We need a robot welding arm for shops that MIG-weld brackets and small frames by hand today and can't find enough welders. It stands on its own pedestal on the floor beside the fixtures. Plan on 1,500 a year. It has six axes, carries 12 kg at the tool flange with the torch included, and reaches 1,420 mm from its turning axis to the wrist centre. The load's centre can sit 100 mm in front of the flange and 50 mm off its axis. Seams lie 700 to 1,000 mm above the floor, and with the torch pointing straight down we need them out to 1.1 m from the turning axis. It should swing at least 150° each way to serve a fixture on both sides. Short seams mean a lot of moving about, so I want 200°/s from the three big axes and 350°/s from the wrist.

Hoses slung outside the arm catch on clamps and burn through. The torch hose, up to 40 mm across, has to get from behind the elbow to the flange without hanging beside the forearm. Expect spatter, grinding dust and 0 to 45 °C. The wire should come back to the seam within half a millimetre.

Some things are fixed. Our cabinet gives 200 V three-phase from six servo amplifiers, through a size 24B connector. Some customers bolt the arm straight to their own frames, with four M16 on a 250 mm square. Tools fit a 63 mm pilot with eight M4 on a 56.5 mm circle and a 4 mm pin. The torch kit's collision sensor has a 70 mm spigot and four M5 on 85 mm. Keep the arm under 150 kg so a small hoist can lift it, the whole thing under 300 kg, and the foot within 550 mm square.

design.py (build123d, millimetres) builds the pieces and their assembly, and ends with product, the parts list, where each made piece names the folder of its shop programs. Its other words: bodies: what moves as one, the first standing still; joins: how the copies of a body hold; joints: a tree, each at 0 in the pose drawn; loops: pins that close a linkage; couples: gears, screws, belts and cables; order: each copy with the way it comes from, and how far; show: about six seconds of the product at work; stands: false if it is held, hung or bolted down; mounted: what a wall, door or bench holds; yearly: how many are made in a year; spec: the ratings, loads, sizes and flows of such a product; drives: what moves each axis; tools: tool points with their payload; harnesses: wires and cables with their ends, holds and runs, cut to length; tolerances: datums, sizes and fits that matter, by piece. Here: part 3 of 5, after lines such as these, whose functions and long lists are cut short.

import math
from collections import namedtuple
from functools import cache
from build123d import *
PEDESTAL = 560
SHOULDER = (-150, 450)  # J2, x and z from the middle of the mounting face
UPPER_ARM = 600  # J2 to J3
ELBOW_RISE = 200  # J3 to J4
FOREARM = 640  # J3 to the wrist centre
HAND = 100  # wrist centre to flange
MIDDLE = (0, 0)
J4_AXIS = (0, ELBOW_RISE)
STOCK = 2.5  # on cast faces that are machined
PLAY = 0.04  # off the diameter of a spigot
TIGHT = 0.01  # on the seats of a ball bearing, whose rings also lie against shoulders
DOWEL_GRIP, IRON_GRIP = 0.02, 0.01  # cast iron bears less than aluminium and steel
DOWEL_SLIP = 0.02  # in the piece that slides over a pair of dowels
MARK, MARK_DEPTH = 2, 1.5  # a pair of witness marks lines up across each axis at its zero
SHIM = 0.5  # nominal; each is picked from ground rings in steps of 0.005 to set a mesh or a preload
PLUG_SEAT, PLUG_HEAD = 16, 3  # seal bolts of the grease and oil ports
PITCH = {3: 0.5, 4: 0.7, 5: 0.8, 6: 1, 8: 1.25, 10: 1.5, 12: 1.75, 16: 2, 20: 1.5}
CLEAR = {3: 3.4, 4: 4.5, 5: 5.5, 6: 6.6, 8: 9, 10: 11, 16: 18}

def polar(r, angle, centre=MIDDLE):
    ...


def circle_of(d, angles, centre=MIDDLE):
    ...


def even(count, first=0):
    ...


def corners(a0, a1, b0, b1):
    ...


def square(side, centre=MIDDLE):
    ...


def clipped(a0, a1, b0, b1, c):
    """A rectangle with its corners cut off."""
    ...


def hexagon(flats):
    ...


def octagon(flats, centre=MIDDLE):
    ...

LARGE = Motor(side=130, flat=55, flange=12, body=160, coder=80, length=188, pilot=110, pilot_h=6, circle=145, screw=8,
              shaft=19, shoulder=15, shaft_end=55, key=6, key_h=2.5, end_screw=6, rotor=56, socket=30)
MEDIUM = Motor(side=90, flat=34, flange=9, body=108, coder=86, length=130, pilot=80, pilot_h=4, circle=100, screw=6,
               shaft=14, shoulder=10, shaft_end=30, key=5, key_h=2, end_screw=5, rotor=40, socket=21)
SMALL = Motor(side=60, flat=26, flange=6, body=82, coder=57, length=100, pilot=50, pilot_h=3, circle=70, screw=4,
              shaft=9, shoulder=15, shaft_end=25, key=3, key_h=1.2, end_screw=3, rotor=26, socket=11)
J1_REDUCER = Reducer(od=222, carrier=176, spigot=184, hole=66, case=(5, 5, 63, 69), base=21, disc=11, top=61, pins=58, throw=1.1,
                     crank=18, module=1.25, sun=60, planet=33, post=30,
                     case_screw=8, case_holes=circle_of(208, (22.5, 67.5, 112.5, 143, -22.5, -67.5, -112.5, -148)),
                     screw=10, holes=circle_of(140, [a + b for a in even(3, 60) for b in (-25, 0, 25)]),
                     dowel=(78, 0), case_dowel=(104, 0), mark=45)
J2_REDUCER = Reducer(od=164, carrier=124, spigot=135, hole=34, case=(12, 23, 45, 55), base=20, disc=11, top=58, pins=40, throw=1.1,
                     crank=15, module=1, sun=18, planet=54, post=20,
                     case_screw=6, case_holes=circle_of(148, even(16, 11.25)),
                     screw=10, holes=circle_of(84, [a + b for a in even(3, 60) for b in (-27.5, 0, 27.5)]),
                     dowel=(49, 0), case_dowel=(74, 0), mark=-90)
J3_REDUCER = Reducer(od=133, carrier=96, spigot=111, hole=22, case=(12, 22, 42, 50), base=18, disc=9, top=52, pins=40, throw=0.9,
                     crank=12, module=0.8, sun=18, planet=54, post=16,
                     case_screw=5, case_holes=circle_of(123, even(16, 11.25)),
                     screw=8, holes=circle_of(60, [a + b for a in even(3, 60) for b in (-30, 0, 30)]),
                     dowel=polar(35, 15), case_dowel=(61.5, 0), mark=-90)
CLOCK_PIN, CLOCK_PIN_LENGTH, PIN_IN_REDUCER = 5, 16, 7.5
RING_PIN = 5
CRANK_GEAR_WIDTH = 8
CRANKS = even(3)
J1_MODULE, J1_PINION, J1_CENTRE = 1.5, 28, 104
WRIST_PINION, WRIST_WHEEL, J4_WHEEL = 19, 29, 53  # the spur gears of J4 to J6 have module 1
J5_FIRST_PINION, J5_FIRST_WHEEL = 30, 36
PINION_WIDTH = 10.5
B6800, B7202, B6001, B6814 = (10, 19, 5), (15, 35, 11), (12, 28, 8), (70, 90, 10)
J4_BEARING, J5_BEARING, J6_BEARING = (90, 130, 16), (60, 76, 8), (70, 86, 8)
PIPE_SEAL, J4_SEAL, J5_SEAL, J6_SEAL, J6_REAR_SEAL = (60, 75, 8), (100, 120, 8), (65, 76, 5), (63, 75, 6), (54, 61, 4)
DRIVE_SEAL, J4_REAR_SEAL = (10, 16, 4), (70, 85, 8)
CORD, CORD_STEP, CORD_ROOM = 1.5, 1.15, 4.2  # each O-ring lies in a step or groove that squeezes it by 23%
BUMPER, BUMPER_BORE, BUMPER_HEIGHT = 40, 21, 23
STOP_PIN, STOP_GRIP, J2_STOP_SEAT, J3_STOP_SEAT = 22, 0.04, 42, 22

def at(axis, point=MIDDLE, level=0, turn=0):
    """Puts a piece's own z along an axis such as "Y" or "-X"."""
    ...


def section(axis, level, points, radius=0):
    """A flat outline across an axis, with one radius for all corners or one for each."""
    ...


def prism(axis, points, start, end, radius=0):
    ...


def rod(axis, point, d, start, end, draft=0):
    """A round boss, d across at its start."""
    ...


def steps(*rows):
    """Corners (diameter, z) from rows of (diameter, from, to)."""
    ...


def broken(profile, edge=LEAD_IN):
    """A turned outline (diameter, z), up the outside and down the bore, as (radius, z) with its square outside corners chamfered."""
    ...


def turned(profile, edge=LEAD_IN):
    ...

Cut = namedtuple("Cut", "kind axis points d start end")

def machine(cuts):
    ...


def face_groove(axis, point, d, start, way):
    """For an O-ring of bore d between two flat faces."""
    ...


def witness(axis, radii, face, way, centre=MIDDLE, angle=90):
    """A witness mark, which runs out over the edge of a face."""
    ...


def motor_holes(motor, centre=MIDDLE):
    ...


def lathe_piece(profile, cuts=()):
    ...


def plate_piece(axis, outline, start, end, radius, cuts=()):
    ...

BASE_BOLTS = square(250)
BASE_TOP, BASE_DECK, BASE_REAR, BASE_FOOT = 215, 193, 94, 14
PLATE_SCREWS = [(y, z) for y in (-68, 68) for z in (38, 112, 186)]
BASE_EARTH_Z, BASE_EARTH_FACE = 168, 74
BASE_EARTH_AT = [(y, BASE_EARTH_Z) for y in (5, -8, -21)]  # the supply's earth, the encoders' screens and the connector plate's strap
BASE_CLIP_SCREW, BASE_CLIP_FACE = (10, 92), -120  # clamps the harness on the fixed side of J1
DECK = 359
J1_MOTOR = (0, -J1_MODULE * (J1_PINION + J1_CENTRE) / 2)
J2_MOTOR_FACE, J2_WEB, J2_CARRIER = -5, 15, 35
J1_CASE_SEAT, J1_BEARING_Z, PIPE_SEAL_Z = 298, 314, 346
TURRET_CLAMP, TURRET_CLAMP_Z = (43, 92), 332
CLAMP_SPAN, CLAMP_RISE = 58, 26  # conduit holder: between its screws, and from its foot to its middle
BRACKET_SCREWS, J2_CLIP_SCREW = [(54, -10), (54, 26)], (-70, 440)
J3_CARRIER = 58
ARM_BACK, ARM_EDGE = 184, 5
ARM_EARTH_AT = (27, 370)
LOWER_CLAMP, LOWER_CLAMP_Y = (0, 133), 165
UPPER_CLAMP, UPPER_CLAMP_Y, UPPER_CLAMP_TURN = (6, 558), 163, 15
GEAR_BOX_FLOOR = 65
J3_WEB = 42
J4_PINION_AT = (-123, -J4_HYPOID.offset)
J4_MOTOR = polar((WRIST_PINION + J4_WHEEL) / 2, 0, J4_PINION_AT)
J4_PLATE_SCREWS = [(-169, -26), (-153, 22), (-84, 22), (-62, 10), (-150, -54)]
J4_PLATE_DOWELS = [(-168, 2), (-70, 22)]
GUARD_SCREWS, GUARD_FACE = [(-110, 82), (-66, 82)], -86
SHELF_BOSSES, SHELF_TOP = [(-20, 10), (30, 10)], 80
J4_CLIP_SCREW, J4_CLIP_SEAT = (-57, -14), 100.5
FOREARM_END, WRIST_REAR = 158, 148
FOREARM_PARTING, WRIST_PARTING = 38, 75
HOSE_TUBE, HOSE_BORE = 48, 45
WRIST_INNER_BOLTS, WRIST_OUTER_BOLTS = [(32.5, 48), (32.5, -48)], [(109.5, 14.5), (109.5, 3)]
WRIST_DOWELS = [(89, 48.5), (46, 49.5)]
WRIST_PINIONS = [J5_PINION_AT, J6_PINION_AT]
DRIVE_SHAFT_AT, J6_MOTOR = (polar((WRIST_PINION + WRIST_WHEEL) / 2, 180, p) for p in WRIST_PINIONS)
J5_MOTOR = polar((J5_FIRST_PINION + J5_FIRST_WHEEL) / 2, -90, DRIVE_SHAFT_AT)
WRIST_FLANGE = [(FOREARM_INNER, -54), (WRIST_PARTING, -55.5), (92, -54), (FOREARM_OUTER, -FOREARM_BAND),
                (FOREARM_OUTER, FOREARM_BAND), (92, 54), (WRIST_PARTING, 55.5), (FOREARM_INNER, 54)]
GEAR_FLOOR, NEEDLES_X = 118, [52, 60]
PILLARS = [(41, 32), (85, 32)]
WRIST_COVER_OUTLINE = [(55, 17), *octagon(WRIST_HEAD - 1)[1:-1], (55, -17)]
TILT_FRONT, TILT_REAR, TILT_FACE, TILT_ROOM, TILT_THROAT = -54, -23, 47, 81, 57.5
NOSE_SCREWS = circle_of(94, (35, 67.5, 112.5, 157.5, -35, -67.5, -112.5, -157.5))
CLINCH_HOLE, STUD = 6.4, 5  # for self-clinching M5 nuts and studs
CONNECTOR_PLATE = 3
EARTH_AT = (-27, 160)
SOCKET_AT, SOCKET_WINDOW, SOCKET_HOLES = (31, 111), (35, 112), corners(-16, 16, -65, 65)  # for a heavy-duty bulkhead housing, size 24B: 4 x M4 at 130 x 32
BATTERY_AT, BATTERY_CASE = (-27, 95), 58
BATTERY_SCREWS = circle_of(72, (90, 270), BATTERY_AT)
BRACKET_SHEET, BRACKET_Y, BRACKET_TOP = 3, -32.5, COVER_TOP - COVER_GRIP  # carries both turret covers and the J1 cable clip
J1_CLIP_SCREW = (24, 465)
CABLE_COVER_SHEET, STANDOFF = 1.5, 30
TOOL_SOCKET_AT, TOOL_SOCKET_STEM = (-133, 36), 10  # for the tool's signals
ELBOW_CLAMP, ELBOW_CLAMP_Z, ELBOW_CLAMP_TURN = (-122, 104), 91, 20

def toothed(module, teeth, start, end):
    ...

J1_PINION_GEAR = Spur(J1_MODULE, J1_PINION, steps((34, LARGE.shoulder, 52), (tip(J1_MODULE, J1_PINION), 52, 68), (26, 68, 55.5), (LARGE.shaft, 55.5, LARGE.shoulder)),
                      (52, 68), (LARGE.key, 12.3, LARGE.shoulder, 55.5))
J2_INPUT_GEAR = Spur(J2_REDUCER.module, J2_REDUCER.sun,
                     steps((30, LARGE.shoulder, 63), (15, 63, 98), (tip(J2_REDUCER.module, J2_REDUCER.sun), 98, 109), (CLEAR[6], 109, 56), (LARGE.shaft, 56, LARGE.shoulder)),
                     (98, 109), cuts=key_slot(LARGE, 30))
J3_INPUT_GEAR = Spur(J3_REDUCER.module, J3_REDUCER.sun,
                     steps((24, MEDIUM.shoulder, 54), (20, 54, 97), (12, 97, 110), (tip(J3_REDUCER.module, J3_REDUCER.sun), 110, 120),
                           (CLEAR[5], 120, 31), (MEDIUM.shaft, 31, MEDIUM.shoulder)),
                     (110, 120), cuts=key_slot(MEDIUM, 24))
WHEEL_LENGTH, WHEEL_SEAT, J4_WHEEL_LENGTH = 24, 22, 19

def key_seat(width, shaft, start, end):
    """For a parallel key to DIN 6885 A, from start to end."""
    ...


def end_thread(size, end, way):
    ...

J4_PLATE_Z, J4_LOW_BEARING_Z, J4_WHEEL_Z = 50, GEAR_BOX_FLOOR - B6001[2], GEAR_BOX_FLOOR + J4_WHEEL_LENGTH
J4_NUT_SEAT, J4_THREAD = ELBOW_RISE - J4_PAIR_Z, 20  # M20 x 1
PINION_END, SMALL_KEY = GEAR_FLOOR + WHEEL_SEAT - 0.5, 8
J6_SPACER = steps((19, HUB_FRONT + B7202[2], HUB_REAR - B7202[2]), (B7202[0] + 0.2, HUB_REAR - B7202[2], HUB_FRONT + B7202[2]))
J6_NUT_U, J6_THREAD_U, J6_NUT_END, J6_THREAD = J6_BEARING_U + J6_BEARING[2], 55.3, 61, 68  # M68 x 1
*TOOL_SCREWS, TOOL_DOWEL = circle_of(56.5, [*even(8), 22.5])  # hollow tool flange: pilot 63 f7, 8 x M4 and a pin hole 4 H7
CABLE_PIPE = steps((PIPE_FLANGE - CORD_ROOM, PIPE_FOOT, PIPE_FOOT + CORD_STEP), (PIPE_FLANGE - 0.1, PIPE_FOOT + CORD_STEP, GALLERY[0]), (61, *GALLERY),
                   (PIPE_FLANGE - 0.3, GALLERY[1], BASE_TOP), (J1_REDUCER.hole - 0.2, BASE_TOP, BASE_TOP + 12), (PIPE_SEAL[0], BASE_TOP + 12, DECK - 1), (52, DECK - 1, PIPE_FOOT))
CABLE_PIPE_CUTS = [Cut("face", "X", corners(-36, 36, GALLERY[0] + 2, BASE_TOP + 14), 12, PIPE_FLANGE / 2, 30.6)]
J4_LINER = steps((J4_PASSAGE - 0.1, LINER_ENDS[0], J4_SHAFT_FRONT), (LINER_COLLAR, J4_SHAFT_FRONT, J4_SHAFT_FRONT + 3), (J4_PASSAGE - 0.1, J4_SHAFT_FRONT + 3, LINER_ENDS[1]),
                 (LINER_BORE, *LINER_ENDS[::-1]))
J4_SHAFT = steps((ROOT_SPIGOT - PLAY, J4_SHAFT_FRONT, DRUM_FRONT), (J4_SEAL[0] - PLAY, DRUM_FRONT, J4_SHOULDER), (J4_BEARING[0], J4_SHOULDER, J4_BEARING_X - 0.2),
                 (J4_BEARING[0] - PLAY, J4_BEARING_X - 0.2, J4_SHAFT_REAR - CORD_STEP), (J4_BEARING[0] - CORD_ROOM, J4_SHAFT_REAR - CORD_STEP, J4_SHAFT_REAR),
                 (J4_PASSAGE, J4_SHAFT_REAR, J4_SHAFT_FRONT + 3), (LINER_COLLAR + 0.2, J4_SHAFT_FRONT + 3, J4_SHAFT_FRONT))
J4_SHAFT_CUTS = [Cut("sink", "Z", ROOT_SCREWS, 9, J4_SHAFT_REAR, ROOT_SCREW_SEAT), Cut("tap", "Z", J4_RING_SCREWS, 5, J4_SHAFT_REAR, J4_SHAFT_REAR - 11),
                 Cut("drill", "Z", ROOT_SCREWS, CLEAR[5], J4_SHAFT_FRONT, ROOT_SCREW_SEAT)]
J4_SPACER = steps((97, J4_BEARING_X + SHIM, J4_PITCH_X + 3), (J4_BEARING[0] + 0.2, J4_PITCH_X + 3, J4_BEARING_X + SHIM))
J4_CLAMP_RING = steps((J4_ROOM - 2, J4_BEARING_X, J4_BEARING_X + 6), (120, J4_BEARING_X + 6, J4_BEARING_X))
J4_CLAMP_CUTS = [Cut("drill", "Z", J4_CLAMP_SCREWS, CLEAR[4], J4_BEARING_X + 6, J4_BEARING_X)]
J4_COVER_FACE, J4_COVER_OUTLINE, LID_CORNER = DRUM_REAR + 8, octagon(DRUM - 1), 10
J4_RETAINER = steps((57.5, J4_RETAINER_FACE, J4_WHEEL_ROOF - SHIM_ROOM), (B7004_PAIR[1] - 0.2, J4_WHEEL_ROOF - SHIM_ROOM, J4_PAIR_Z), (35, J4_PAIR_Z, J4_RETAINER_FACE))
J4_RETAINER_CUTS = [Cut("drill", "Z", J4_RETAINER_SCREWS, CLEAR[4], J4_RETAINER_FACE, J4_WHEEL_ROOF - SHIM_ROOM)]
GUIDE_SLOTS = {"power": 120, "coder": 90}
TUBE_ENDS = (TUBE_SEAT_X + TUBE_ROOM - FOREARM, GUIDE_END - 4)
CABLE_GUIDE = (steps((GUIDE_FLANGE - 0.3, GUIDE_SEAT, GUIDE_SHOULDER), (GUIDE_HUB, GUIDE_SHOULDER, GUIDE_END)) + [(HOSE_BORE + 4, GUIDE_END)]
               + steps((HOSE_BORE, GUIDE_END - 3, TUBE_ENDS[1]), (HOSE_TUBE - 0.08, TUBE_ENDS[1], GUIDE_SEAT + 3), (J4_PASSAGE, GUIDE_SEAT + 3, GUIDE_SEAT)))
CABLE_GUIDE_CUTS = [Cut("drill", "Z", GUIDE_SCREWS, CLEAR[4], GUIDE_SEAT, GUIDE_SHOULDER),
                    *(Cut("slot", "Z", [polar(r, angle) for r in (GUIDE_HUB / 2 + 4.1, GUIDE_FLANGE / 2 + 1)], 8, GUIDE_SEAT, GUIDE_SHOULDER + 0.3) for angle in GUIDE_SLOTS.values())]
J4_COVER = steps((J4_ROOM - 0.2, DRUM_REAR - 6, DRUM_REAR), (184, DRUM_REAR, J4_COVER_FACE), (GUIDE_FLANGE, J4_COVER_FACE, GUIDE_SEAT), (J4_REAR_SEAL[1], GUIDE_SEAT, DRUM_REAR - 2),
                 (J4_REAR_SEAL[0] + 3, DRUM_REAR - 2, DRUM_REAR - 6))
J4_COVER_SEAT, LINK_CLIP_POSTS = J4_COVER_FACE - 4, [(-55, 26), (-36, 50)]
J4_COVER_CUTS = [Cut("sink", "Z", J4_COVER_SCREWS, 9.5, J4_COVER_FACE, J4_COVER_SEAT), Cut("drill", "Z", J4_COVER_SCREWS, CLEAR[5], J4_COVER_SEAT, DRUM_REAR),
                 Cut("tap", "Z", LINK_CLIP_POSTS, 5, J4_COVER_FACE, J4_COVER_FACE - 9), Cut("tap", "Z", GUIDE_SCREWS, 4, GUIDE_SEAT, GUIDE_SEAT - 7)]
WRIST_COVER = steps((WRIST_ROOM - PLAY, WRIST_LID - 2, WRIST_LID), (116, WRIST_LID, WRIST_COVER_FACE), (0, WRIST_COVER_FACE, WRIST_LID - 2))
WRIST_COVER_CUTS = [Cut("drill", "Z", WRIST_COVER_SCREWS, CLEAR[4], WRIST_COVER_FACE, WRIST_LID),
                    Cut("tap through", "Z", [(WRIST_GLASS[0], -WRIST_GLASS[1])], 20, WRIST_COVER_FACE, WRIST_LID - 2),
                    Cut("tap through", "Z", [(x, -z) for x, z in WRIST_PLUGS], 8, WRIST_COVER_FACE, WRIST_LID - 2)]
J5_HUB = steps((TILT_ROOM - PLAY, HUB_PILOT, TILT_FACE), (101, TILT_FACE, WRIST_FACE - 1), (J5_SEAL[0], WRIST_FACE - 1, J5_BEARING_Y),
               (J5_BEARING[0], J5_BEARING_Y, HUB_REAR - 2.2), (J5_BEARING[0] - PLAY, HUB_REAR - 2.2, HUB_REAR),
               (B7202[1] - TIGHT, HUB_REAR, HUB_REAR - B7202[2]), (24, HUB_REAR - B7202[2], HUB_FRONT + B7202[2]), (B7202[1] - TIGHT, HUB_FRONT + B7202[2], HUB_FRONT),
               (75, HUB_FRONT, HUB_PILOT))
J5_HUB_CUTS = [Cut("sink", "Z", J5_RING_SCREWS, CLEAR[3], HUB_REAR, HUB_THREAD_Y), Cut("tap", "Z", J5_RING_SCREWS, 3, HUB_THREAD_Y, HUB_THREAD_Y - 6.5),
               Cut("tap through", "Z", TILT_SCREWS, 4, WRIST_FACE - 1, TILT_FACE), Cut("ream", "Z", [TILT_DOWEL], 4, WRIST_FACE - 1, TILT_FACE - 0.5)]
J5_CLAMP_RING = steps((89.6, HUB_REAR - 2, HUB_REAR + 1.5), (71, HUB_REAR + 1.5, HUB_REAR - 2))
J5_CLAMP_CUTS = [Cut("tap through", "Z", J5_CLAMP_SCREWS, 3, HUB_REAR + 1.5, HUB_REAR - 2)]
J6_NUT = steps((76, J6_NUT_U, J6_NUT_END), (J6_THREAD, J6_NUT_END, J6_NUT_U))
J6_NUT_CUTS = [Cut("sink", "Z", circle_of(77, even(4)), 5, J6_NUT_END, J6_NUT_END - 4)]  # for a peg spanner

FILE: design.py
NOSE_FLANGE, NOSE_END, NOSE_SEAL_U = 57.5, 92, 85
NOSE_STOCK = 0.3  # the spigot is turned so much longer, and ground to nip its own bearing's outer ring by 0.02
J6_NOSE = steps((J6_BEARING[1] - PLAY, J6_NUT_U, -TILT_FRONT), (100, -TILT_FRONT, NOSE_FLANGE), (88, NOSE_FLANGE, NOSE_END),
                (J6_SEAL[1], NOSE_END, NOSE_SEAL_U), (65, NOSE_SEAL_U, 82), (80, 82, J6_NUT_U))
J6_NOSE_CUTS = [Cut("drill", "Z", NOSE_SCREWS, CLEAR[3], -TILT_FRONT, NOSE_FLANGE), witness("Z", (40.5, 46), NOSE_END, -1, angle=-90)]
ADAPTER_END, ADAPTER_SEAT = 120, 112
*TORCH_SCREWS, TORCH_DOWEL = circle_of(85, [*even(4, 45), 0])
TORCH_ADAPTER = steps((72, HAND - 4, HAND + 1), (98, HAND + 1, ADAPTER_END), (70, ADAPTER_END, ADAPTER_END - 3), (46, ADAPTER_END - 3, HAND), (J6_SEAL[0], HAND, HAND - 4))
TORCH_ADAPTER_CUTS = [Cut("sink", "Z", TOOL_SCREWS, 7.5, ADAPTER_END - 3, ADAPTER_SEAT), Cut("drill", "Z", TOOL_SCREWS, CLEAR[4], ADAPTER_SEAT, HAND),
                      Cut("tap", "Z", TORCH_SCREWS, 5, ADAPTER_END, ADAPTER_END - 13), Cut("ream", "Z", [TORCH_DOWEL], 4 - DOWEL_GRIP, ADAPTER_END, ADAPTER_END - 6.5),
                      Cut("ream", "Z", [TOOL_DOWEL], 4 - DOWEL_GRIP, HAND, HAND + 6.5), witness("Z", (42, 51), HAND + 1, 1, angle=-90)]

J5_CASE_X, J5_CASE_FLOOR, J5_LID_X, J5_MOTOR_X = 268, 276, 300, 308
WRIST_GEAR_X, J5_GEAR_X = FOREARM_END - SMALL.shoulder, J5_MOTOR_X - SMALL.shoulder - PINION_WIDTH
SHAFT_ENDS = (WRIST_GEAR_X - 10, J5_GEAR_X + 10)
SHAFT_KEYS = [(SHAFT_ENDS[0] + 1, SHAFT_ENDS[0] + 1 + SMALL_KEY), (J5_GEAR_X + 1, J5_GEAR_X + 1 + SMALL_KEY)]
DRIVE_SHAFT = steps((SMALL.shaft - PLAY, SHAFT_ENDS[0], WRIST_GEAR_X), (B6800[0] + TIGHT, WRIST_GEAR_X, FOREARM_END), (12, FOREARM_END, J5_CASE_X),
                    (B6800[0] + TIGHT, J5_CASE_X, J5_GEAR_X), (SMALL.shaft - PLAY, J5_GEAR_X, SHAFT_ENDS[1]), (0, *SHAFT_ENDS[::-1]))
DRIVE_SHAFT_CUTS = [*(key_seat(3, SMALL.shaft, *key) for key in SHAFT_KEYS), end_thread(3, SHAFT_ENDS[0], 1), end_thread(3, SHAFT_ENDS[1], -1)]
WAVE_ROOM = 1  # both outer rings slide in their seats, and a wave washer in this room presses them together with about 25 N
SPIGOT, SPIGOT_SEAT = 10, 4  # at both ends of each pillar; they hold the drive shaft's two bearings in line
PILLAR_ENDS = (FOREARM_END - SPIGOT_SEAT + 0.5, J5_CASE_X + SPIGOT_SEAT - 0.5)
PILLAR = steps((SPIGOT - PLAY, PILLAR_ENDS[0], FOREARM_END), (16, FOREARM_END, J5_CASE_X), (SPIGOT - PLAY, J5_CASE_X, PILLAR_ENDS[1]), (0, *PILLAR_ENDS[::-1]))
PILLAR_CUTS = [end_thread(5, PILLAR_ENDS[0], 1), end_thread(5, PILLAR_ENDS[1], -1)]


def lid_piece(profile, outline, cuts):
    with BuildPart() as lid:
        revolve(section("Y", 0, broken(profile)), Axis.Z)
        add(prism("Z", outline, -200, 200, LID_CORNER), mode=Mode.INTERSECT)
        machine(cuts)
    return lid.part


def make_cable_pipe():
    return lathe_piece(CABLE_PIPE, CABLE_PIPE_CUTS)


def make_j4_shaft():
    return lathe_piece(J4_SHAFT, J4_SHAFT_CUTS)


def make_j4_spacer():
    return lathe_piece(J4_SPACER)


def make_j4_clamp_ring():
    return lathe_piece(J4_CLAMP_RING, J4_CLAMP_CUTS)


def make_j4_rear_cover():
    return lid_piece(J4_COVER, J4_COVER_OUTLINE, J4_COVER_CUTS)


def make_cable_guide():
    return lathe_piece(CABLE_GUIDE, CABLE_GUIDE_CUTS)


def make_hose_tube():
    with BuildPart() as tube:
        with BuildSketch(Plane.XY.offset(TUBE_ENDS[0])):
            Circle(HOSE_TUBE / 2)
            Circle(HOSE_BORE / 2, mode=Mode.SUBTRACT)
        extrude(amount=TUBE_ENDS[1] - TUBE_ENDS[0])
    return tube.part


def make_j4_liner():
    return lathe_piece(J4_LINER)


def make_j4_pinion_retainer():
    return lathe_piece(J4_RETAINER, J4_RETAINER_CUTS)


def stop_pin(seat):
    """z = 0 is the mouth of its seat; the low head keeps the buffer on."""
    return steps((STOP_PIN, -seat, BUMPER_HEIGHT), (STOP_PIN + 2, BUMPER_HEIGHT, BUMPER_HEIGHT + 2), (0, BUMPER_HEIGHT + 2, -seat))


def make_j2_stop_pin():
    return lathe_piece(stop_pin(J2_STOP_SEAT))


def make_j3_stop_pin():
    return lathe_piece(stop_pin(J3_STOP_SEAT))


def make_wrist_cover():
    return lid_piece(WRIST_COVER, WRIST_COVER_OUTLINE, WRIST_COVER_CUTS)


def make_j5_hub():
    return lathe_piece(J5_HUB, J5_HUB_CUTS)


def make_j5_clamp_ring():
    return lathe_piece(J5_CLAMP_RING, J5_CLAMP_CUTS)


def make_j6_spacer():
    return lathe_piece(J6_SPACER)


def make_j6_ring_nut():
    return lathe_piece(J6_NUT, J6_NUT_CUTS)


def make_j6_nose():
    return lathe_piece(J6_NOSE, J6_NOSE_CUTS)


def make_torch_adapter():
    return lathe_piece(TORCH_ADAPTER, TORCH_ADAPTER_CUTS)


def make_j5_drive_shaft():
    return lathe_piece(DRIVE_SHAFT, DRIVE_SHAFT_CUTS)


def make_motor_pillar():
    return lathe_piece(PILLAR, PILLAR_CUTS)


# ---------------------------------------------------------------- motor plates and the J5 gear case
Plate = namedtuple("Plate", "axis outline start end radius cuts")


def small_motor_seat(axis, centre, face, back):
    step = face + math.copysign(SMALL.pilot_h + CORD_STEP, back - face)
    return [Cut("bore", axis, [centre], SMALL.pilot, face, step), Cut("sink", axis, [centre], 34 if centre == J5_MOTOR else 24, step, back + math.copysign(0.5, back - face))]


J4_SUMP, J4_SUMP_RING, J4_DRAIN = (-114.5, -19), 87, (-128, 10)

J4_MOTOR_PLATE = Plate("Z", [(-144, -67), (-55, -67), (-55, 33), (-170, 33), (-176, 27), (-176, -37)], J4_PLATE_Z, GEAR_BOX_FLOOR, 8, [
    Cut("bore", "Z", [J4_PINION_AT], B6001[1] + TIGHT, GEAR_BOX_FLOOR, J4_LOW_BEARING_Z - SHIM),
    Cut("sink", "Z", [J4_PINION_AT], 22, J4_LOW_BEARING_Z, J4_LOW_BEARING_Z - 1),
    Cut("drill", "Z", J4_PLATE_SCREWS, CLEAR[5], GEAR_BOX_FLOOR, J4_PLATE_Z),
    Cut("ream", "Z", J4_PLATE_DOWELS, 5 + DOWEL_SLIP, GEAR_BOX_FLOOR, GEAR_BOX_FLOOR - 8),
    *small_motor_seat("Z", J4_MOTOR, J4_PLATE_Z, GEAR_BOX_FLOOR),
    face_groove("Z", J4_SUMP, J4_SUMP_RING, GEAR_BOX_FLOOR, -1),
    Cut("tap through", "Z", [J4_DRAIN], 8, J4_PLATE_Z, GEAR_BOX_FLOOR),
    Cut("tap", "Z", motor_holes(SMALL, J4_MOTOR), 4, J4_PLATE_Z, J4_PLATE_Z + 8)])
WRIST_MOTOR_PLATE = Plate("X", [p for p in WRIST_FLANGE if p[0] != WRIST_PARTING], WRIST_REAR, FOREARM_END, 5, [
    *small_motor_seat("X", J6_MOTOR, FOREARM_END, WRIST_REAR),
    Cut("bore", "X", [DRIVE_SHAFT_AT], B6800[1] + TIGHT, FOREARM_END, FOREARM_END - B6800[2]),
    Cut("bore", "X", [DRIVE_SHAFT_AT], DRIVE_SEAL[1], WRIST_REAR, FOREARM_END - B6800[2] + 0.5),
    Cut("tap", "X", motor_holes(SMALL, J6_MOTOR), 4, FOREARM_END, FOREARM_END - 7),
    Cut("drill", "X", WRIST_INNER_BOLTS + PILLARS, CLEAR[5], FOREARM_END, WRIST_REAR),
    Cut("drill", "X", WRIST_OUTER_BOLTS, CLEAR[6], FOREARM_END, WRIST_REAR),
    Cut("ream", "X", WRIST_DOWELS, 4 + DOWEL_SLIP, FOREARM_END, WRIST_REAR - 0.5),
    Cut("bore", "X", PILLARS, SPIGOT, FOREARM_END, FOREARM_END - SPIGOT_SEAT)])
J5_CASE_OUTLINE = [(36, -42.5), (90, -42.5), (93, -39.5), (93, 34), (84, 43), (42, 43), (33, 34), (33, -39.5)]
J5_CASE_DOWELS, J5_CLIP_POST = [(38, 0), (88, 0)], (63, 30)
J5_GEAR_CASE = Plate("X", J5_CASE_OUTLINE, J5_CASE_X, J5_LID_X, 4, [
    Cut("slot", "X", [DRIVE_SHAFT_AT, J5_MOTOR], 34, J5_LID_X, J5_CASE_FLOOR),
    Cut("mill", "X", [DRIVE_SHAFT_AT], 40, J5_LID_X, J5_CASE_FLOOR),
    Cut("drill", "X", PILLARS, CLEAR[5], J5_LID_X, J5_CASE_X),
    Cut("tap", "X", motor_holes(SMALL, J5_MOTOR), 4, J5_LID_X, J5_LID_X - 8),
    Cut("ream", "X", J5_CASE_DOWELS, 4, J5_LID_X, J5_LID_X - 6),
    Cut("bore", "X", [DRIVE_SHAFT_AT], B6800[1] + TIGHT, J5_CASE_X, J5_CASE_X + B6800[2] + WAVE_ROOM),
    Cut("bore", "X", PILLARS, SPIGOT, J5_CASE_X, J5_CASE_X + SPIGOT_SEAT),
    Cut("sink", "X", [DRIVE_SHAFT_AT], 14, J5_CASE_X + B6800[2] + WAVE_ROOM, J5_CASE_FLOOR + 0.5)])
J5_MOTOR_PLATE = Plate("X", J5_CASE_OUTLINE, J5_LID_X, J5_MOTOR_X, 4, [
    *small_motor_seat("X", J5_MOTOR, J5_MOTOR_X, J5_LID_X),
    Cut("drill", "X", PILLARS, CLEAR[5], J5_MOTOR_X, J5_LID_X),
    Cut("drill", "X", motor_holes(SMALL, J5_MOTOR), CLEAR[4], J5_MOTOR_X, J5_LID_X),
    Cut("tap through", "X", [J5_CLIP_POST], 5, J5_LID_X, J5_MOTOR_X),
    Cut("ream", "X", J5_CASE_DOWELS, 4 + DOWEL_SLIP, J5_LID_X, J5_LID_X + 2.3)])


def make_j4_motor_plate():
    return plate_piece(*J4_MOTOR_PLATE)


def make_wrist_motor_plate():
    return plate_piece(*WRIST_MOTOR_PLATE)


def make_j5_gear_case():
    return plate_piece(*J5_GEAR_CASE)


def make_j5_motor_plate():
    return plate_piece(*J5_MOTOR_PLATE)


# ---------------------------------------------------------------- bought: servo motors; the flange is z = 0 and the shaft points along +z
RUNNING = 0.1  # on the diameter, inside bought units
CODER_PLUG, PLUG_DEPTH, PLUG_PITCH = 11, 3, 0.5
PLUG_THREAD, PLUG_HEIGHT = {30: 23, 21: 17, 11: 8}, {30: 27, 21: 15, 11: 6.5}


def motor_rooms(motor):
    """The spans of the stator's and the brake's rooms."""
    return [(-round(a * motor.body), -round(b * motor.body)) for a, b in ((0.66, 0.18), (0.95, 0.72))]


def motor_sockets(motor):
    """Where the power plug and the coder plug sit, as x and z, and their sizes."""
    return [(motor.side / 2, -motor.body + 0.8 * motor.socket, motor.socket), (motor.coder / 2, -(motor.body + motor.length) / 2, CODER_PLUG)]


def socket_cut(x, z, d):
    return Cut("sink", "X", [(0, z)], PLUG_THREAD[d], x, x - PLUG_DEPTH)


def make_motor_housing(motor):
    half, (stator, brake) = motor.side / 2, motor_rooms(motor)
    with BuildPart() as housing:
        extrude(section("Z", -motor.flange, square(motor.side), motor.screw * 1.3), motor.flange)
        extrude(section("Z", -motor.body, clipped(-half, half, -half, half, half - motor.flat / 2), 2), motor.body - motor.flange)
        add(turned(steps((motor.pilot - PLAY, -1, motor.pilot_h), (0, motor.pilot_h, -1))))
        machine([Cut("drill", "Z", motor_holes(motor), CLEAR[motor.screw], 0, -motor.flange),
                 Cut("drill", "Z", [MIDDLE], motor.shaft + 4 + RUNNING, motor.pilot_h, -motor.body),
                 Cut("sink", "Z", [MIDDLE], 0.88 * motor.side, *stator), Cut("sink", "Z", [MIDDLE], 0.8 * motor.side, *brake), socket_cut(*motor_sockets(motor)[0])])
    return housing.part


def make_motor_stator(motor):
    rear, front = motor_rooms(motor)[0]
    head = (front - rear) / 6
    return lathe_piece(steps((0.78 * motor.side, rear, rear + head), (0.88 * motor.side, rear + head, front - head), (0.78 * motor.side, front - head, front),
                             (motor.rotor + 1, front, rear)))


def make_motor_brake(motor):
    rear, front = motor_rooms(motor)[1]
    return lathe_piece(steps((0.8 * motor.side, rear, front), (motor.shaft + 6, front, front - 3), (0.7 * motor.side, front - 3, front - 6.2), (motor.shaft + 6, front - 6.2, rear)))


def make_motor_coder(motor):
    with BuildPart() as coder:
        extrude(section("Z", -motor.length, octagon(motor.coder), 3), motor.length - motor.body)
        chamfer(coder.edges().group_by(Axis.Z)[0], 1.5)
        machine([Cut("sink", "Z", [MIDDLE], motor.coder - 10, -motor.body, -motor.body - 9), socket_cut(*motor_sockets(motor)[1])])
    return coder.part


def make_motor_rotor(motor):
    (rear, front), (_, brake) = motor_rooms(motor)
    journal, head, tail = motor.shaft + 4, (front - rear) / 6, -motor.body - 7
    with BuildPart() as rotor:
        add(turned(steps((motor.coder - 14, tail, tail + 2), (journal, tail + 2, brake - 6.1), (0.66 * motor.side, brake - 6.1, brake - 3.1), (journal, brake - 3.1, rear + head),
                         (motor.rotor, rear + head, front - head), (journal, front - head, motor.shoulder), (motor.shaft - PLAY, motor.shoulder, motor.shaft_end),
                         (0, motor.shaft_end, tail))))
        half = (motor.key - PLAY) / 2
        add(prism("Z", corners(0, motor.shaft / 2 + motor.key_h, -half, half), motor.shoulder + 1, motor.shaft_end - motor.key / 2))
        machine([end_thread(motor.end_screw, motor.shaft_end, -1)])
    return rotor.part


def plug_exit(d):
    """Where the cable leaves an angled plug, along its own x."""
    return Vector(1.5 * d, 0, PLUG_HEIGHT[d])


def make_plug(d):
    out = plug_exit(d)
    with BuildPart() as plug:
        add(turned(steps((PLUG_THREAD[d], -PLUG_DEPTH, 0), (d, 0, out.Z + 0.45 * d), (0, out.Z + 0.45 * d, -PLUG_DEPTH)), d / 10))
        add(rod("X", (0, out.Z), 0.75 * d, 0, out.X))
        add(prism("X", circle_of(0.9 * d, even(6, 30), (0, out.Z)), 0.9 * d, 1.3 * d))
    return plug.part


# ---------------------------------------------------------------- bought: cycloidal reducers
def crank_circle(reducer):
    return circle_of(reducer.module * (reducer.sun + reducer.planet), CRANKS)


def post_circle(reducer):
    return circle_of(reducer.module * (reducer.sun + reducer.planet), even(3, 60))


def disc_spans(reducer):
    first = reducer.base + 1
    return {1: (first, first + reducer.disc), -1: (first + reducer.disc + 1, first + 2 * reducer.disc + 1)}


def make_reducer_carrier(reducer):
    upper = disc_spans(reducer)[-1][1] + 1
    with BuildPart() as carrier:
        add([turned(steps((reducer.carrier - PLAY, a, b), (reducer.hole, b, a))) for a, b in ((0, reducer.base), (upper, reducer.top))])
        add([rod("Z", post, reducer.post, reducer.base, upper) for post in post_circle(reducer)])
        machine([Cut("sink", "Z", crank_circle(reducer), reducer.crank + RUNNING, reducer.top, 4), Cut("sink", "Z", reducer.holes, reducer.screw, 0, reducer.base - 2),
                 Cut("bore", "Z", [reducer.dowel], CLOCK_PIN - (0 if reducer is J1_REDUCER else DOWEL_GRIP), 0, PIN_IN_REDUCER + 1)])
        if reducer is J1_REDUCER:
            machine([Cut("sink", "Z", [MIDDLE], B6814[0] + RUNNING, reducer.top, reducer.top - 8.1)])
    return carrier.part


def make_reducer_case(reducer):
    foot, low, high, top = reducer.case
    rows = [(reducer.spigot - PLAY, foot, low), (reducer.od, low, high), (reducer.spigot - PLAY, high, top), (reducer.carrier + RUNNING, top, foot)]
    spans = disc_spans(reducer)
    with BuildPart() as case:
        add(turned(steps(*(row for row in rows if row[1] != row[2]))))
        add([rod("Z", pin, RING_PIN, spans[1][0] - 0.9, spans[-1][1] + 0.9) for pin in circle_of(reducer.carrier, even(reducer.pins))])
        machine([Cut("bore", "Z", [reducer.case_dowel], CLOCK_PIN - DOWEL_GRIP, high, high - PIN_IN_REDUCER - 1), Cut("sink", "Z", [polar(reducer.od / 2, reducer.mark)], MARK, low, low + 18)])
        if reducer is J1_REDUCER:
            seam = Cut("groove", "Z", [MIDDLE], (reducer.od - 1.5, reducer.od + 2), high - 13, high - 12)
            machine([Cut("sink", "Z", reducer.case_holes, reducer.case_screw, high, high - 20), seam])
        else:
            machine([Cut("drill", "Z", reducer.case_holes, CLEAR[reducer.case_screw], high, low)])
    return case.part


def make_reducer_disc(reducer, side):
    """The two discs run half a turn apart; side is the way that this one is thrown along x."""
    (low, high), n, r, throw, rim = disc_spans(reducer)[side], reducer.pins, reducer.carrier / 2, side * reducer.throw, []
    for t in even(8 * (n - 1)):
        normal = (Vector(polar(r, t)) - Vector(polar(n * throw, n * t))).normalized()
        rim.append(Vector(polar(r, t)) - Vector(polar(throw, n * t)) - normal * (RING_PIN / 2 + RUNNING))
    with BuildPart() as disc:
        with BuildSketch(Plane((throw, 0, low))):
            with BuildLine():
                Spline(*rim, periodic=True)
            make_face()
            Circle(reducer.hole / 2 + 2, mode=Mode.SUBTRACT)
            with Locations(crank_circle(reducer)):
                Circle((reducer.crank + 5 + RUNNING) / 2, mode=Mode.SUBTRACT)
            with Locations(post_circle(reducer)):
                Circle(reducer.post / 2 + 1.6, mode=Mode.SUBTRACT)
        extrude(amount=high - low)
    return disc.part


def make_reducer_crank(reducer):
    with BuildPart() as crank:
        add(rod("Z", MIDDLE, reducer.crank, 4.1, reducer.top + 2))
        add([rod("Z", (side * reducer.throw, 0), reducer.crank + 5, *span) for side, span in disc_spans(reducer).items()])
        gear = toothed(reducer.module, reducer.planet, reducer.top + 1, reducer.top + 1 + CRANK_GEAR_WIDTH)
        add(gear.rotate(Axis.Z, 180 + 180 / reducer.planet))
    return crank.part


def make_j1_centre_gear():
    top, bearing = J1_REDUCER.top, J1_BEARING_Z - BASE_TOP
    with BuildPart() as gear:
        add(turned(steps((B6814[0], top - 8, 89), (76, 89, bearing), (B6814[0], bearing, bearing + B6814[2]), (0, bearing + B6814[2], top - 8))))
        add([toothed(J1_REDUCER.module, J1_REDUCER.sun, top + 0.5, top + 10), toothed(J1_MODULE, J1_CENTRE, 77, 90)])
        machine([Cut("drill", "Z", [MIDDLE], 62, bearing + B6814[2], top - 8)])
    return gear.part


# ---------------------------------------------------------------- bought: bearings, seals, fasteners and fittings
def make_ball_bearing_ring(size, inner):
    d, od, width = size
    return lathe_piece(steps((d + 0.32 * (od - d), 0, width), (d, width, 0)) if inner else steps((od, 0, width), (d + 0.36 * (od - d), width, 0)))


def make_needle_bearing(size):
    """A drawn cup; the row of needles is one band between its lips."""
    d, od, width = size
    return lathe_piece(steps((od, 0, width), (d + 0.8, width, width - 1), (d + PLAY, width - 1, 1), (d + 0.8, 1, 0)))


def make_crossed_roller_ring(size, inner):
    """The row of rollers is one ridge on the inner ring."""
    d, od, width = size
    track, middle, h = (d + od) / 2, width / 2, width / 4
    if inner:
        return lathe_piece([(track - 0.5, 0), (track - 0.5, middle - h), (track, middle - h), (track + 2 * h, middle), (track, middle + h), (track - 0.5, middle + h),
                            (track - 0.5, width), (d, width), (d, 0)])
    return lathe_piece([(od, 0), (od, width), (track + 0.5, width), (track + 0.5, middle + h), (track + 0.5 + 2 * h, middle), (track + 0.5, middle - h), (track + 0.5, 0)])


def make_lip_seal(size):
    """The air side is z = 0."""
    d, od, width = size
    shape = [(0.93, 0), (1, 0.1), (1, 0.9), (0.93, 1), (0.72, 1), (0.72, 0.28), (0.36, 0.28), (0.42, 0.9), (0.23, 0.95), (0, 0.72), (0.2, 0.28), (0.22, 0)]
    return lathe_piece([(d + across * (od - d), along * width) for across, along in shape])


def make_o_ring(d):
    with BuildPart() as ring:
        Torus((d + CORD) / 2, CORD / 2)
    return ring.part


CAP_HEAD = {3: (5.5, 2.5), 4: (7, 3), 5: (8.5, 4), 6: (10, 5), 8: (13, 6), 10: (16, 8), 16: (24, 14)}  # head, key
CAPTIVE_WASHER = {("washer", 3): (14, 1), ("washer", 5): (16, 2), ("washer", 6): (23, 2), ("washer", 8): (15, 1.6), ("washer", 10): (18, 1.6),
                  ("sealing washer", 8): (16, 1.6), ("earth", 4): (8, 0.5), ("earth", 5): (10, 0.6)}  # outside, thickness


def make_screw(kind, d, length):
    (head, key), top = CAP_HEAD[d], d
    shank = [(d - PITCH[d], -length), (d, -length + PITCH[d] / 2), (d, 0)]
    if kind == "ISO7380":
        top, key = 0.55 * d, 0.6 * d
        crown = [(1.9 * d, 0), (1.9 * d, 0.08 * d), (1.5 * d, 0.35 * d), (0.8 * d, top)]
    elif kind == "seal bolt":
        top, key, crown = PLUG_HEAD, d / 2, steps((14, 0, 1), (head, 1, PLUG_HEAD))
    elif (kind, d) in CAPTIVE_WASHER:
        washer, thick = CAPTIVE_WASHER[kind, d]
        top += thick
        crown = steps((washer, 0, thick), (head, thick, top))
    else:
        crown = [(head, 0), (head, 0.9 * d), (head - 0.2 * d, top)]
    with BuildPart() as screw:
        revolve(section("Y", 0, broken(shank + crown + [(0, top), (0, -length)], 0)), Axis.Z)
        with BuildSketch(Plane.XY.offset(top)):
            RegularPolygon(key / 2, 6, major_radius=False)
        extrude(amount=-0.45 * d, mode=Mode.SUBTRACT)
    return screw.part


def hexagon_piece(flats, length, stud, cuts):
    with BuildPart() as piece:
        with BuildSketch():
            RegularPolygon(flats / 2, 6, major_radius=False)
        extrude(amount=length)
        if stud:
            Cylinder(stud[0] / 2, stud[1], align=(Align.CENTER, Align.CENTER, Align.MAX))
        machine(cuts)
    return piece.part


def make_lock_nut():
    with BuildPart() as nut:
        extrude(section("Z", 0, hexagon(8)), 4.7)
        add(turned([(7.5, 4.7), (6.4, 6.2), (0, 6.2), (0, 4.7)], 0))
        Hole(2.5)
    return nut.part


def make_clinch_nut():
    with BuildPart() as nut:
        add(turned(steps((CLINCH_HOLE, -0.9, 0), (8.7, 0, 2), (5, 2, -0.9)), 0))
    return nut.part


def make_clinch_stud():
    with BuildPart() as stud:
        add(turned([(STUD, 0), (STUD, 11.4), (3.8, 12), (0, 12), (0, 0)], 0))
    return stud.part


def make_shim(bore, outside):
    with BuildPart() as shim:
        with BuildSketch():
            Circle(outside / 2 - 0.05)
            Circle(bore / 2 + 0.05, mode=Mode.SUBTRACT)
        extrude(amount=SHIM)
    return shim.part


def make_wave_washer():
    """Three waves, as fitted."""
    strip, ribs = 0.2, []
    for angle in even(36):
        z = (WAVE_ROOM - strip) * (1 - math.cos(math.radians(3 * angle))) / 2
        ribs.append(section("Y", 0, corners(7.7, 9.3, z, z + strip)).rotate(Axis.Z, angle))
    with BuildPart() as washer:
        loft(ribs[:19])
        loft(ribs[18:] + ribs[:1])
    return washer.part


SHAFT_NUT = 7


def make_shaft_nut():
    notches = [Cut("slot", "Z", [polar(r, angle) for r in (16, 18)], 4, 0, SHAFT_NUT) for angle in even(4, 45)]
    return lathe_piece([(26, 0), (32, 1.7), (32, SHAFT_NUT), (J4_THREAD, SHAFT_NUT), (J4_THREAD, 0)], notches)


def make_standoff():
    return hexagon_piece(8, STANDOFF, (5, 8), [Cut("sink", "Z", [MIDDLE], 5, STANDOFF, STANDOFF - 12)])


def make_sight_glass():
    return hexagon_piece(24, 5, (20, 8), [Cut("sink", "Z", [MIDDLE], 18, 5, 3.5)])


def make_tool_socket():
    with BuildPart() as socket:
        extrude(section("Z", 0, hexagon(19)), 3.5)
        add(turned(steps((16, -TOOL_SOCKET_STEM, 0), (15, 0, 13), (12, 13, 4), (8, 4, 12), (0, 12, -TOOL_SOCKET_STEM))))
        machine([Cut("sink", "Z", square(3.5), 1.2, 12, 5)])
    return socket.part


def make_tool_socket_nut():
    return hexagon_piece(19, 3, None, [Cut("drill", "Z", [MIDDLE], 16, 3, 0)])


def make_dowel(d, length):
    return lathe_piece(steps((d, 0, length), (0, length, 0)))


def make_key(width, length):
    """It lies along z from 0, with its underside at x = 0."""
    with BuildPart() as key:
        with BuildSketch(Plane.YZ):
            with Locations((0, length / 2)):
                SlotOverall(length, width, rotation=90)
        extrude(amount=width)
    return key.part


def make_bumper():
    return lathe_piece(steps((BUMPER, 0, BUMPER_HEIGHT), (BUMPER_BORE, BUMPER_HEIGHT, 0)))


CONDUIT, HOLDER_WIDTH, HOLDER_FOOT = 41, 18, 38


def make_conduit_holder():
    """It stands on z = 0, and the conduit runs along y."""
    with BuildPart() as holder:
        with BuildSketch(Plane.XZ):
            Rectangle(CLAMP_SPAN + 12, HOLDER_FOOT, align=(Align.CENTER, Align.MIN))
            with Locations((0, CLAMP_RISE)):
                Circle(CLAMP_RISE - 1)
                Circle(CONDUIT / 2, mode=Mode.SUBTRACT)
        extrude(amount=HOLDER_WIDTH / 2, both=True)
        machine([Cut("drill", "Z", circle_of(CLAMP_SPAN, (0, 180)), CLEAR[5], HOLDER_FOOT, 0)])
    return holder.part


CLIP_BAND = 2


def clip_centre(d):
    return Vector(-d / 2 - 8, 0, d / 2 + CLIP_BAND)


def make_p_clip(d):
    """Its screw is at the origin, and the bundle runs along y."""
    centre = clip_centre(d)
    with BuildPart() as clip:
        with BuildSketch(Plane.XZ):
            with Locations((centre.X, 0)):
                Rectangle(6 - centre.X, CLIP_BAND, align=Align.MIN)
            with Locations((centre.X, centre.Z)):
                Circle(d / 2 + CLIP_BAND - 0.1)
                Circle(d / 2, mode=Mode.SUBTRACT)
        extrude(amount=6, both=True)
        machine([Cut("drill", "Z", [MIDDLE], CLEAR[5], CLIP_BAND, 0)])
    return clip.part


SOCKET_GLAND, SOCKET_FLANGE, SOCKET_RIM = (-48, 0, 36), CONNECTOR_PLATE + 4, CONNECTOR_PLATE + 28
SOCKET_LEVER = [(11, 26), (24, 20), (43, 30), (43, 40), (35, 48), (43, 70), (43, 77), (31, 77), (11, 42)]


def make_base_socket():
    """x = 0 is the connector plate's inner face; the housing stands outside, with a locking lever at each end."""
    with BuildPart() as socket:
        extrude(section("X", CONNECTOR_PLATE, corners(-21.5, 21.5, -70, 70), 4), SOCKET_FLANGE - CONNECTOR_PLATE, dir=(1, 0, 0))
        add(prism("X", corners(-21.5, 21.5, -60, 60), SOCKET_FLANGE, SOCKET_RIM, 4))
        add(prism("X", corners(-17, 17, -54, 54), -34, CONNECTOR_PLATE, 2))
        add(rod("X", SOCKET_GLAND[1:], 33, -34, SOCKET_GLAND[0]))
        lever = prism("Y", SOCKET_LEVER, -24, 24, 2) - prism("X", corners(-21.5, 21.5, 0, 72), 0, 50)
        add([lever, lever.mirror(Plane.XY)])
        add(prism("X", corners(-17.5, 17.5, -56, 56), SOCKET_RIM - 12, SOCKET_RIM, 2), mode=Mode.SUBTRACT)
        with BuildSketch(Plane.YZ.offset(SOCKET_RIM - 12)):
            with GridLocations(5.5, 5, 5, 20):
                Circle(0.8)
        extrude(amount=10)
        machine([Cut("drill", "X", SOCKET_HOLES, CLEAR[4], SOCKET_FLANGE, CONNECTOR_PLATE)])
    return socket.part


CELL, CELL_LENGTH, CELL_FLOOR = 26, 50, -54  # size C
CELLS = square(27)


def make_battery_case():
    with BuildPart() as case:
        extrude(section("X", CELL_FLOOR - 2, square(BATTERY_CASE), 2), 2 - CELL_FLOOR + CONNECTOR_PLATE, dir=(1, 0, 0))
        extrude(section("X", -8, corners(-12, 12, -42, 42), 4), 8, dir=(1, 0, 0))
        add(prism("X", square(BATTERY_CASE - 4), CELL_FLOOR + CELL_LENGTH, CONNECTOR_PLATE, 2), mode=Mode.SUBTRACT)
        machine([Cut("drill", "X", circle_of(72, (90, 270)), 4, 0, -8), Cut("sink", "X", CELLS, CELL + 0.4, 0, CELL_FLOOR), Cut("sink", "X", [MIDDLE], 4, 0, -14)])
    return case.part


def make_battery_cap():
    return plate_piece("X", square(BATTERY_CASE - 4), CELL_FLOOR + CELL_LENGTH, CONNECTOR_PLATE + 1, 2,
                       [Cut("drill", "X", [MIDDLE], CLEAR[4], CONNECTOR_PLATE + 1, CELL_FLOOR + CELL_LENGTH)])


def make_cell():
    return lathe_piece(steps((CELL, 0, CELL_LENGTH - 2), (7, CELL_LENGTH - 2, CELL_LENGTH), (0, CELL_LENGTH, 0)))


# ---------------------------------------------------------------- bought: welding torch with collision sensor; z runs from the wrist centre
SENSOR_END, TORCH_SCREW_SEAT = 195, 189
NECK_START, NECK_BEND, NECK_RADIUS, NECK_ANGLE = 396, 478, 90, 22
NOZZLE = Pos(NECK_RADIUS, 0, NECK_BEND) * Rot(0, NECK_ANGLE, 0) * Pos(-NECK_RADIUS, 0, 0)
WIRE_TIP = 88


def make_torch_sensor():
    return lathe_piece(steps((70 - RUNNING, ADAPTER_END - 2.5, ADAPTER_END), (98, ADAPTER_END, SENSOR_END), (30, SENSOR_END, ADAPTER_END - 2.5)),
                       [Cut("sink", "Z", TORCH_SCREWS, 9.5, SENSOR_END, TORCH_SCREW_SEAT), Cut("drill", "Z", TORCH_SCREWS, CLEAR[5], TORCH_SCREW_SEAT, ADAPTER_END),
                        Cut("bore", "Z", [TORCH_DOWEL], 4, ADAPTER_END, ADAPTER_END + 6)])


def make_torch_bellows():
    folds = [corner for z in range(131, 163, 8) for corner in ((104, z), (113, z + 2.5), (113, z + 5.5))]
    return lathe_piece([(104, 121), *folds, (104, 163), (104, 171), (98, 171), (98, 121)])


def make_torch_mount():
    return lathe_piece([(72, SENSOR_END), (72, 203), (62, 211), (30, 211), (30, SENSOR_END)])


def make_torch_body():
    with BuildPart() as torch:
        add(turned([(54, 211), (54, 250), (57, 262), (57, 280), (50, 297), (44, 297), (44, 337), (18, 337), (18, 230), (30, 230), (30, 211)]))
        add(prism("Z", clipped(-25, 25, -34, 34, 12), 309, 337, 3))
        machine([Cut("face", "X", corners(-20, 20, 218, 292), 8, way * 30, way * 24) for way in (1, -1)] + [Cut("sink", "X", [(0, 272)], 14, -24, -20)])
    return torch.part


def make_torch_nut():
    return lathe_piece([(40, 337), (40, 345), (45, 345), (45, 384), (24, NECK_START), (0, NECK_START), (0, 337)],
                       [Cut("sink", "Z", circle_of(48, even(12)), 6, 388, 350)])


def make_torch_neck():
    with BuildPart() as neck:
        add(rod("Z", MIDDLE, 18, NECK_START, NECK_BEND))
        revolve(neck.faces().sort_by(Axis.Z)[-1], Axis((NECK_RADIUS, 0, NECK_BEND), (0, 1, 0)), NECK_ANGLE)
        add(rod("Z", MIDDLE, 20, 463, 467))
    return neck.part


def make_torch_nozzle():
    return lathe_piece([(20, 0), (20, 10), (25, 10), (25, 18), (22, 18), (22, 62), (24, 62), (24, 66), (18, 78), (14, 78), (14, 60), (7, 60), (5, 80),
                        (1.2, 80), (1.2, WIRE_TIP), (0, WIRE_TIP), (0, 0)])


# ---------------------------------------------------------------- where the links and the drives stand
MOUNT = Pos(0, 0, PEDESTAL)
ARM = MOUNT * Pos(SHOULDER[0], 0, SHOULDER[1])
ELBOW = ARM * Pos(0, 0, UPPER_ARM)
WRIST = ELBOW * Pos(-FOREARM, 0, ELBOW_RISE)
J1, J2, J3 = MOUNT * at("Z", MIDDLE, BASE_TOP), ARM * at("Y", MIDDLE, J2_CARRIER), ELBOW * at("Y", MIDDLE, J3_CARRIER)
J4, J5, J6 = ELBOW * at("X", J4_AXIS), WRIST * at("Y"), WRIST * at("-X")
SOCKET, BATTERY = MOUNT * Pos(BASE_REAR, *SOCKET_AT), MOUNT * Pos(BASE_REAR, *BATTERY_AT)


def meshed(teeth, mate, heading, mate_turn=0):
    """The turn of a gear that lies at this heading from its mate."""
    return heading + 180 + 180 / teeth - (mate_turn - heading) * mate / teeth


WRIST_TURN = meshed(WRIST_PINION, WRIST_WHEEL, 180, 180)
J4_PINION = ELBOW * at("-Z", J4_PINION_AT, ELBOW_RISE)
J5_PINION, J6_PINION = (WRIST * at("X", point, 0, 180) for point in WRIST_PINIONS)
J5_SHAFT = WRIST * at("X", DRIVE_SHAFT_AT, 0, WRIST_TURN)

MOTORS = {"Large": LARGE, "Medium": MEDIUM, "Small": SMALL}
Servo = namedtuple("Servo", "size number body case rotor power coder")


def servo(size, number, body, frame, seat, sockets, key, exits):
    """sockets and key: how the motor and its shaft are turned; exits."""
    case = frame * at(*seat, sockets)
    plugs = [case * at("X", (0, z), x, turn) for (x, z, _), turn in zip(motor_sockets(MOTORS[size]), exits)]
    return Servo(size, number, body, case, frame * at(*seat, key), *plugs)


SERVOS = {
    "J1": servo("Large", 1, "turret", MOUNT, ("-Z", J1_MOTOR, DECK), 0, meshed(J1_PINION, J1_CENTRE, -90), (180, 170)),
    "J2": servo("Large", 2, "turret", ARM, ("Y", MIDDLE, J2_MOTOR_FACE), -90, 0, (130, 180)),
    "J3": servo("Medium", 1, "elbow", ELBOW, ("Y", MIDDLE, 0), 0, 0, (90, 130)),
    "J4": servo("Small", 1, "elbow", ELBOW, ("Z", J4_MOTOR, J4_PLATE_Z), -90, meshed(WRIST_PINION, J4_WHEEL, 0), (90, 130)),
    "J5": servo("Small", 2, "forearm", WRIST, ("-X", J5_MOTOR, J5_MOTOR_X), 0, meshed(J5_FIRST_PINION, J5_FIRST_WHEEL, -90, WRIST_TURN), (90, 130)),
    "J6": servo("Small", 3, "forearm", WRIST, ("-X", J6_MOTOR, FOREARM_END), 0, WRIST_TURN, (230, 265)),
}
ROTORS = {axis: drive.rotor for axis, drive in SERVOS.items()}
REDUCERS = {"J1": (J1_REDUCER, J1, "base", 1), "J2": (J2_REDUCER, J2, "turret", -1), "J3": (J3_REDUCER, J3, "elbow", -1)}  # with the carrier's link, and the case's sense
HOLDERS = [MOUNT * at("Z", TURRET_CLAMP, TURRET_CLAMP_Z), ARM * at("Y", LOWER_CLAMP, LOWER_CLAMP_Y),
           ARM * at("Y", UPPER_CLAMP, UPPER_CLAMP_Y, UPPER_CLAMP_TURN), ELBOW * at("Z", ELBOW_CLAMP, ELBOW_CLAMP_Z, ELBOW_CLAMP_TURN)]
TRUNK, BRANCH, TWIG, STRAND = 24, 12, 10, 6  # bores of the cable clips
TRUNK_CLIP = MOUNT * at("Y", J1_CLIP_SCREW, BRACKET_Y + BRACKET_SHEET)
BASE_CLIP = MOUNT * at("X", BASE_CLIP_SCREW, BASE_CLIP_FACE, 180)
WRIST_CLIPS = [WRIST * at("X", J5_CLIP_POST, x, -90) for x in (J5_MOTOR_X + CLIP_BAND + STANDOFF, J5_MOTOR_X)]
LINK_CLIPS = [J4 * at("Z", post, J4_COVER_FACE + STANDOFF, turn) for post, turn in zip(LINK_CLIP_POSTS, GUIDE_SLOTS.values())]
TOOL_SOCKET = ELBOW * at("-Y", TOOL_SOCKET_AT, GUARD_FACE - BRACKET_SHEET)
SHELF_CLIP = ELBOW * at("-Z", SHELF_BOSSES[1], SHELF_TOP + CLIP_BAND, -90)
J2_CLIP, J4_CLIP = MOUNT * at("-Y", J2_CLIP_SCREW, J2_MOTOR_FACE - STOCK, 180), ELBOW * at("Z", J4_CLIP_SCREW, J4_CLIP_SEAT)
EARTH, EARTH_RING = MOUNT * at("-X", EARTH_AT, BASE_REAR), 0.8
BASE_EARTHS, ARM_EARTH = [MOUNT * at("X", point, BASE_EARTH_FACE) for point in BASE_EARTH_AT], ARM * at("Y", ARM_EARTH_AT, ARM_BACK)


def on(body, *places):
    return [(body, place) for place in places]


def spread(body, frame, axis, points, level):
    return on(body, *(frame * at(axis, point, level) for point in points))


def stacked(body, frame, *levels):
    return on(body, *(frame * Pos(0, 0, level) for level in levels))


def keyed(body, frame, *keys):
    return on(body, *(frame * Pos(SMALL.shaft / 2 - 1.8, 0, start) for start, _ in keys))


def clock_pins(reducer, frame, carrier, case):
    return (spread(carrier, frame, "-Z", [reducer.dowel], PIN_IN_REDUCER) + spread(case, frame, "Z", [reducer.case_dowel], reducer.case[2] - PIN_IN_REDUCER))


SQUEEZED, GEAR_END = CORD_STEP / 2, SMALL.shoulder + PINION_WIDTH
# Screws are of class 12.9 (button heads 10.9), and go in with threadlocker. The reducers' M8 and M10 that bear on aluminium have hardened washers, and are tightened to 25 and 40 kN.
SCREWS = {  # standard or kind, thread, length, and each copy's body and place
    "Base bolt": ("ISO4762", 16, 35, spread("base", MOUNT, "Z", BASE_BOLTS, BASE_FOOT)),
    "Connector plate screw": ("earth", 5, 10, spread("base", MOUNT, "X", PLATE_SCREWS, BASE_REAR + CONNECTOR_PLATE)),
    "Socket screw": ("earth", 4, 10, spread("base", SOCKET, "X", SOCKET_HOLES, SOCKET_FLANGE) + spread("base", MOUNT, "X", BATTERY_SCREWS, BASE_REAR + CONNECTOR_PLATE)),
    "Earth screw": ("earth", 5, 8, on("base", *(place * Pos(0, 0, EARTH_RING) for place in BASE_EARTHS)) + stacked("upper arm", ARM_EARTH, EARTH_RING)),
    "Battery screw": ("ISO7380", 4, 16, spread("base", BATTERY, "X", [MIDDLE], CONNECTOR_PLATE + 1)),
    "J1 carrier screw": ("ISO4762", 10, 40, spread("base", MOUNT, "-Z", J1_REDUCER.holes, BASE_DECK)),
    "J1 case screw": ("sealing washer", 8, 35, spread("turret", MOUNT, "Z", J1_REDUCER.case_holes, J1_CASE_SEAT)),
    "J2 carrier screw": ("washer", 10, 35, spread("turret", ARM, "-Y", J2_REDUCER.holes, J2_WEB)),
    "J2 case screw": ("ISO4762", 6, 35, spread("upper arm", J2, "-Z", J2_REDUCER.case_holes, J2_REDUCER.case[1])),
    "J3 carrier screw": ("washer", 8, 30, spread("elbow", ELBOW, "-Y", J3_REDUCER.holes, J3_WEB)),
    "J3 case screw": ("ISO4762", 5, 30, spread("upper arm", J3, "-Z", J3_REDUCER.case_holes, J3_REDUCER.case[1])),
    **{f"{axis} motor screw": ("ISO4762", MOTORS[drive.size].screw, length, spread(drive.body, drive.case, "-Z", motor_holes(MOTORS[drive.size]), -MOTORS[drive.size].flange))
       for (axis, drive), length in zip(SERVOS.items(), (25, 25, 20, 12, 20, 12))},

    "J1 pinion screw": ("washer", 6, 12, stacked("J1 rotor", ROTORS["J1"], J1_PINION_GEAR.keyway[3])),
    "J2 gear screw": ("ISO4762", 6, 65, stacked("J2 rotor", ROTORS["J2"], J2_INPUT_GEAR.span[1])),
    "J3 gear screw": ("ISO4762", 5, 100, stacked("J3 rotor", ROTORS["J3"], J3_INPUT_GEAR.span[1])),
    "Gear screw": ("washer", 3, 6, [*((f"{axis} rotor", ROTORS[axis] * Pos(0, 0, GEAR_END)) for axis in ("J4", "J5", "J6")),
                                    *on("J5 shaft", J5_SHAFT * Pos(0, 0, J5_GEAR_X + PINION_WIDTH), J5_SHAFT * at("-Z", MIDDLE, WRIST_GEAR_X - PINION_WIDTH))]),
    "Wheel screw": ("washer", 5, 10, stacked("J5 pinion", J5_PINION, GEAR_FLOOR + WHEEL_SEAT) + stacked("J6 pinion", J6_PINION, GEAR_FLOOR + WHEEL_SEAT)),
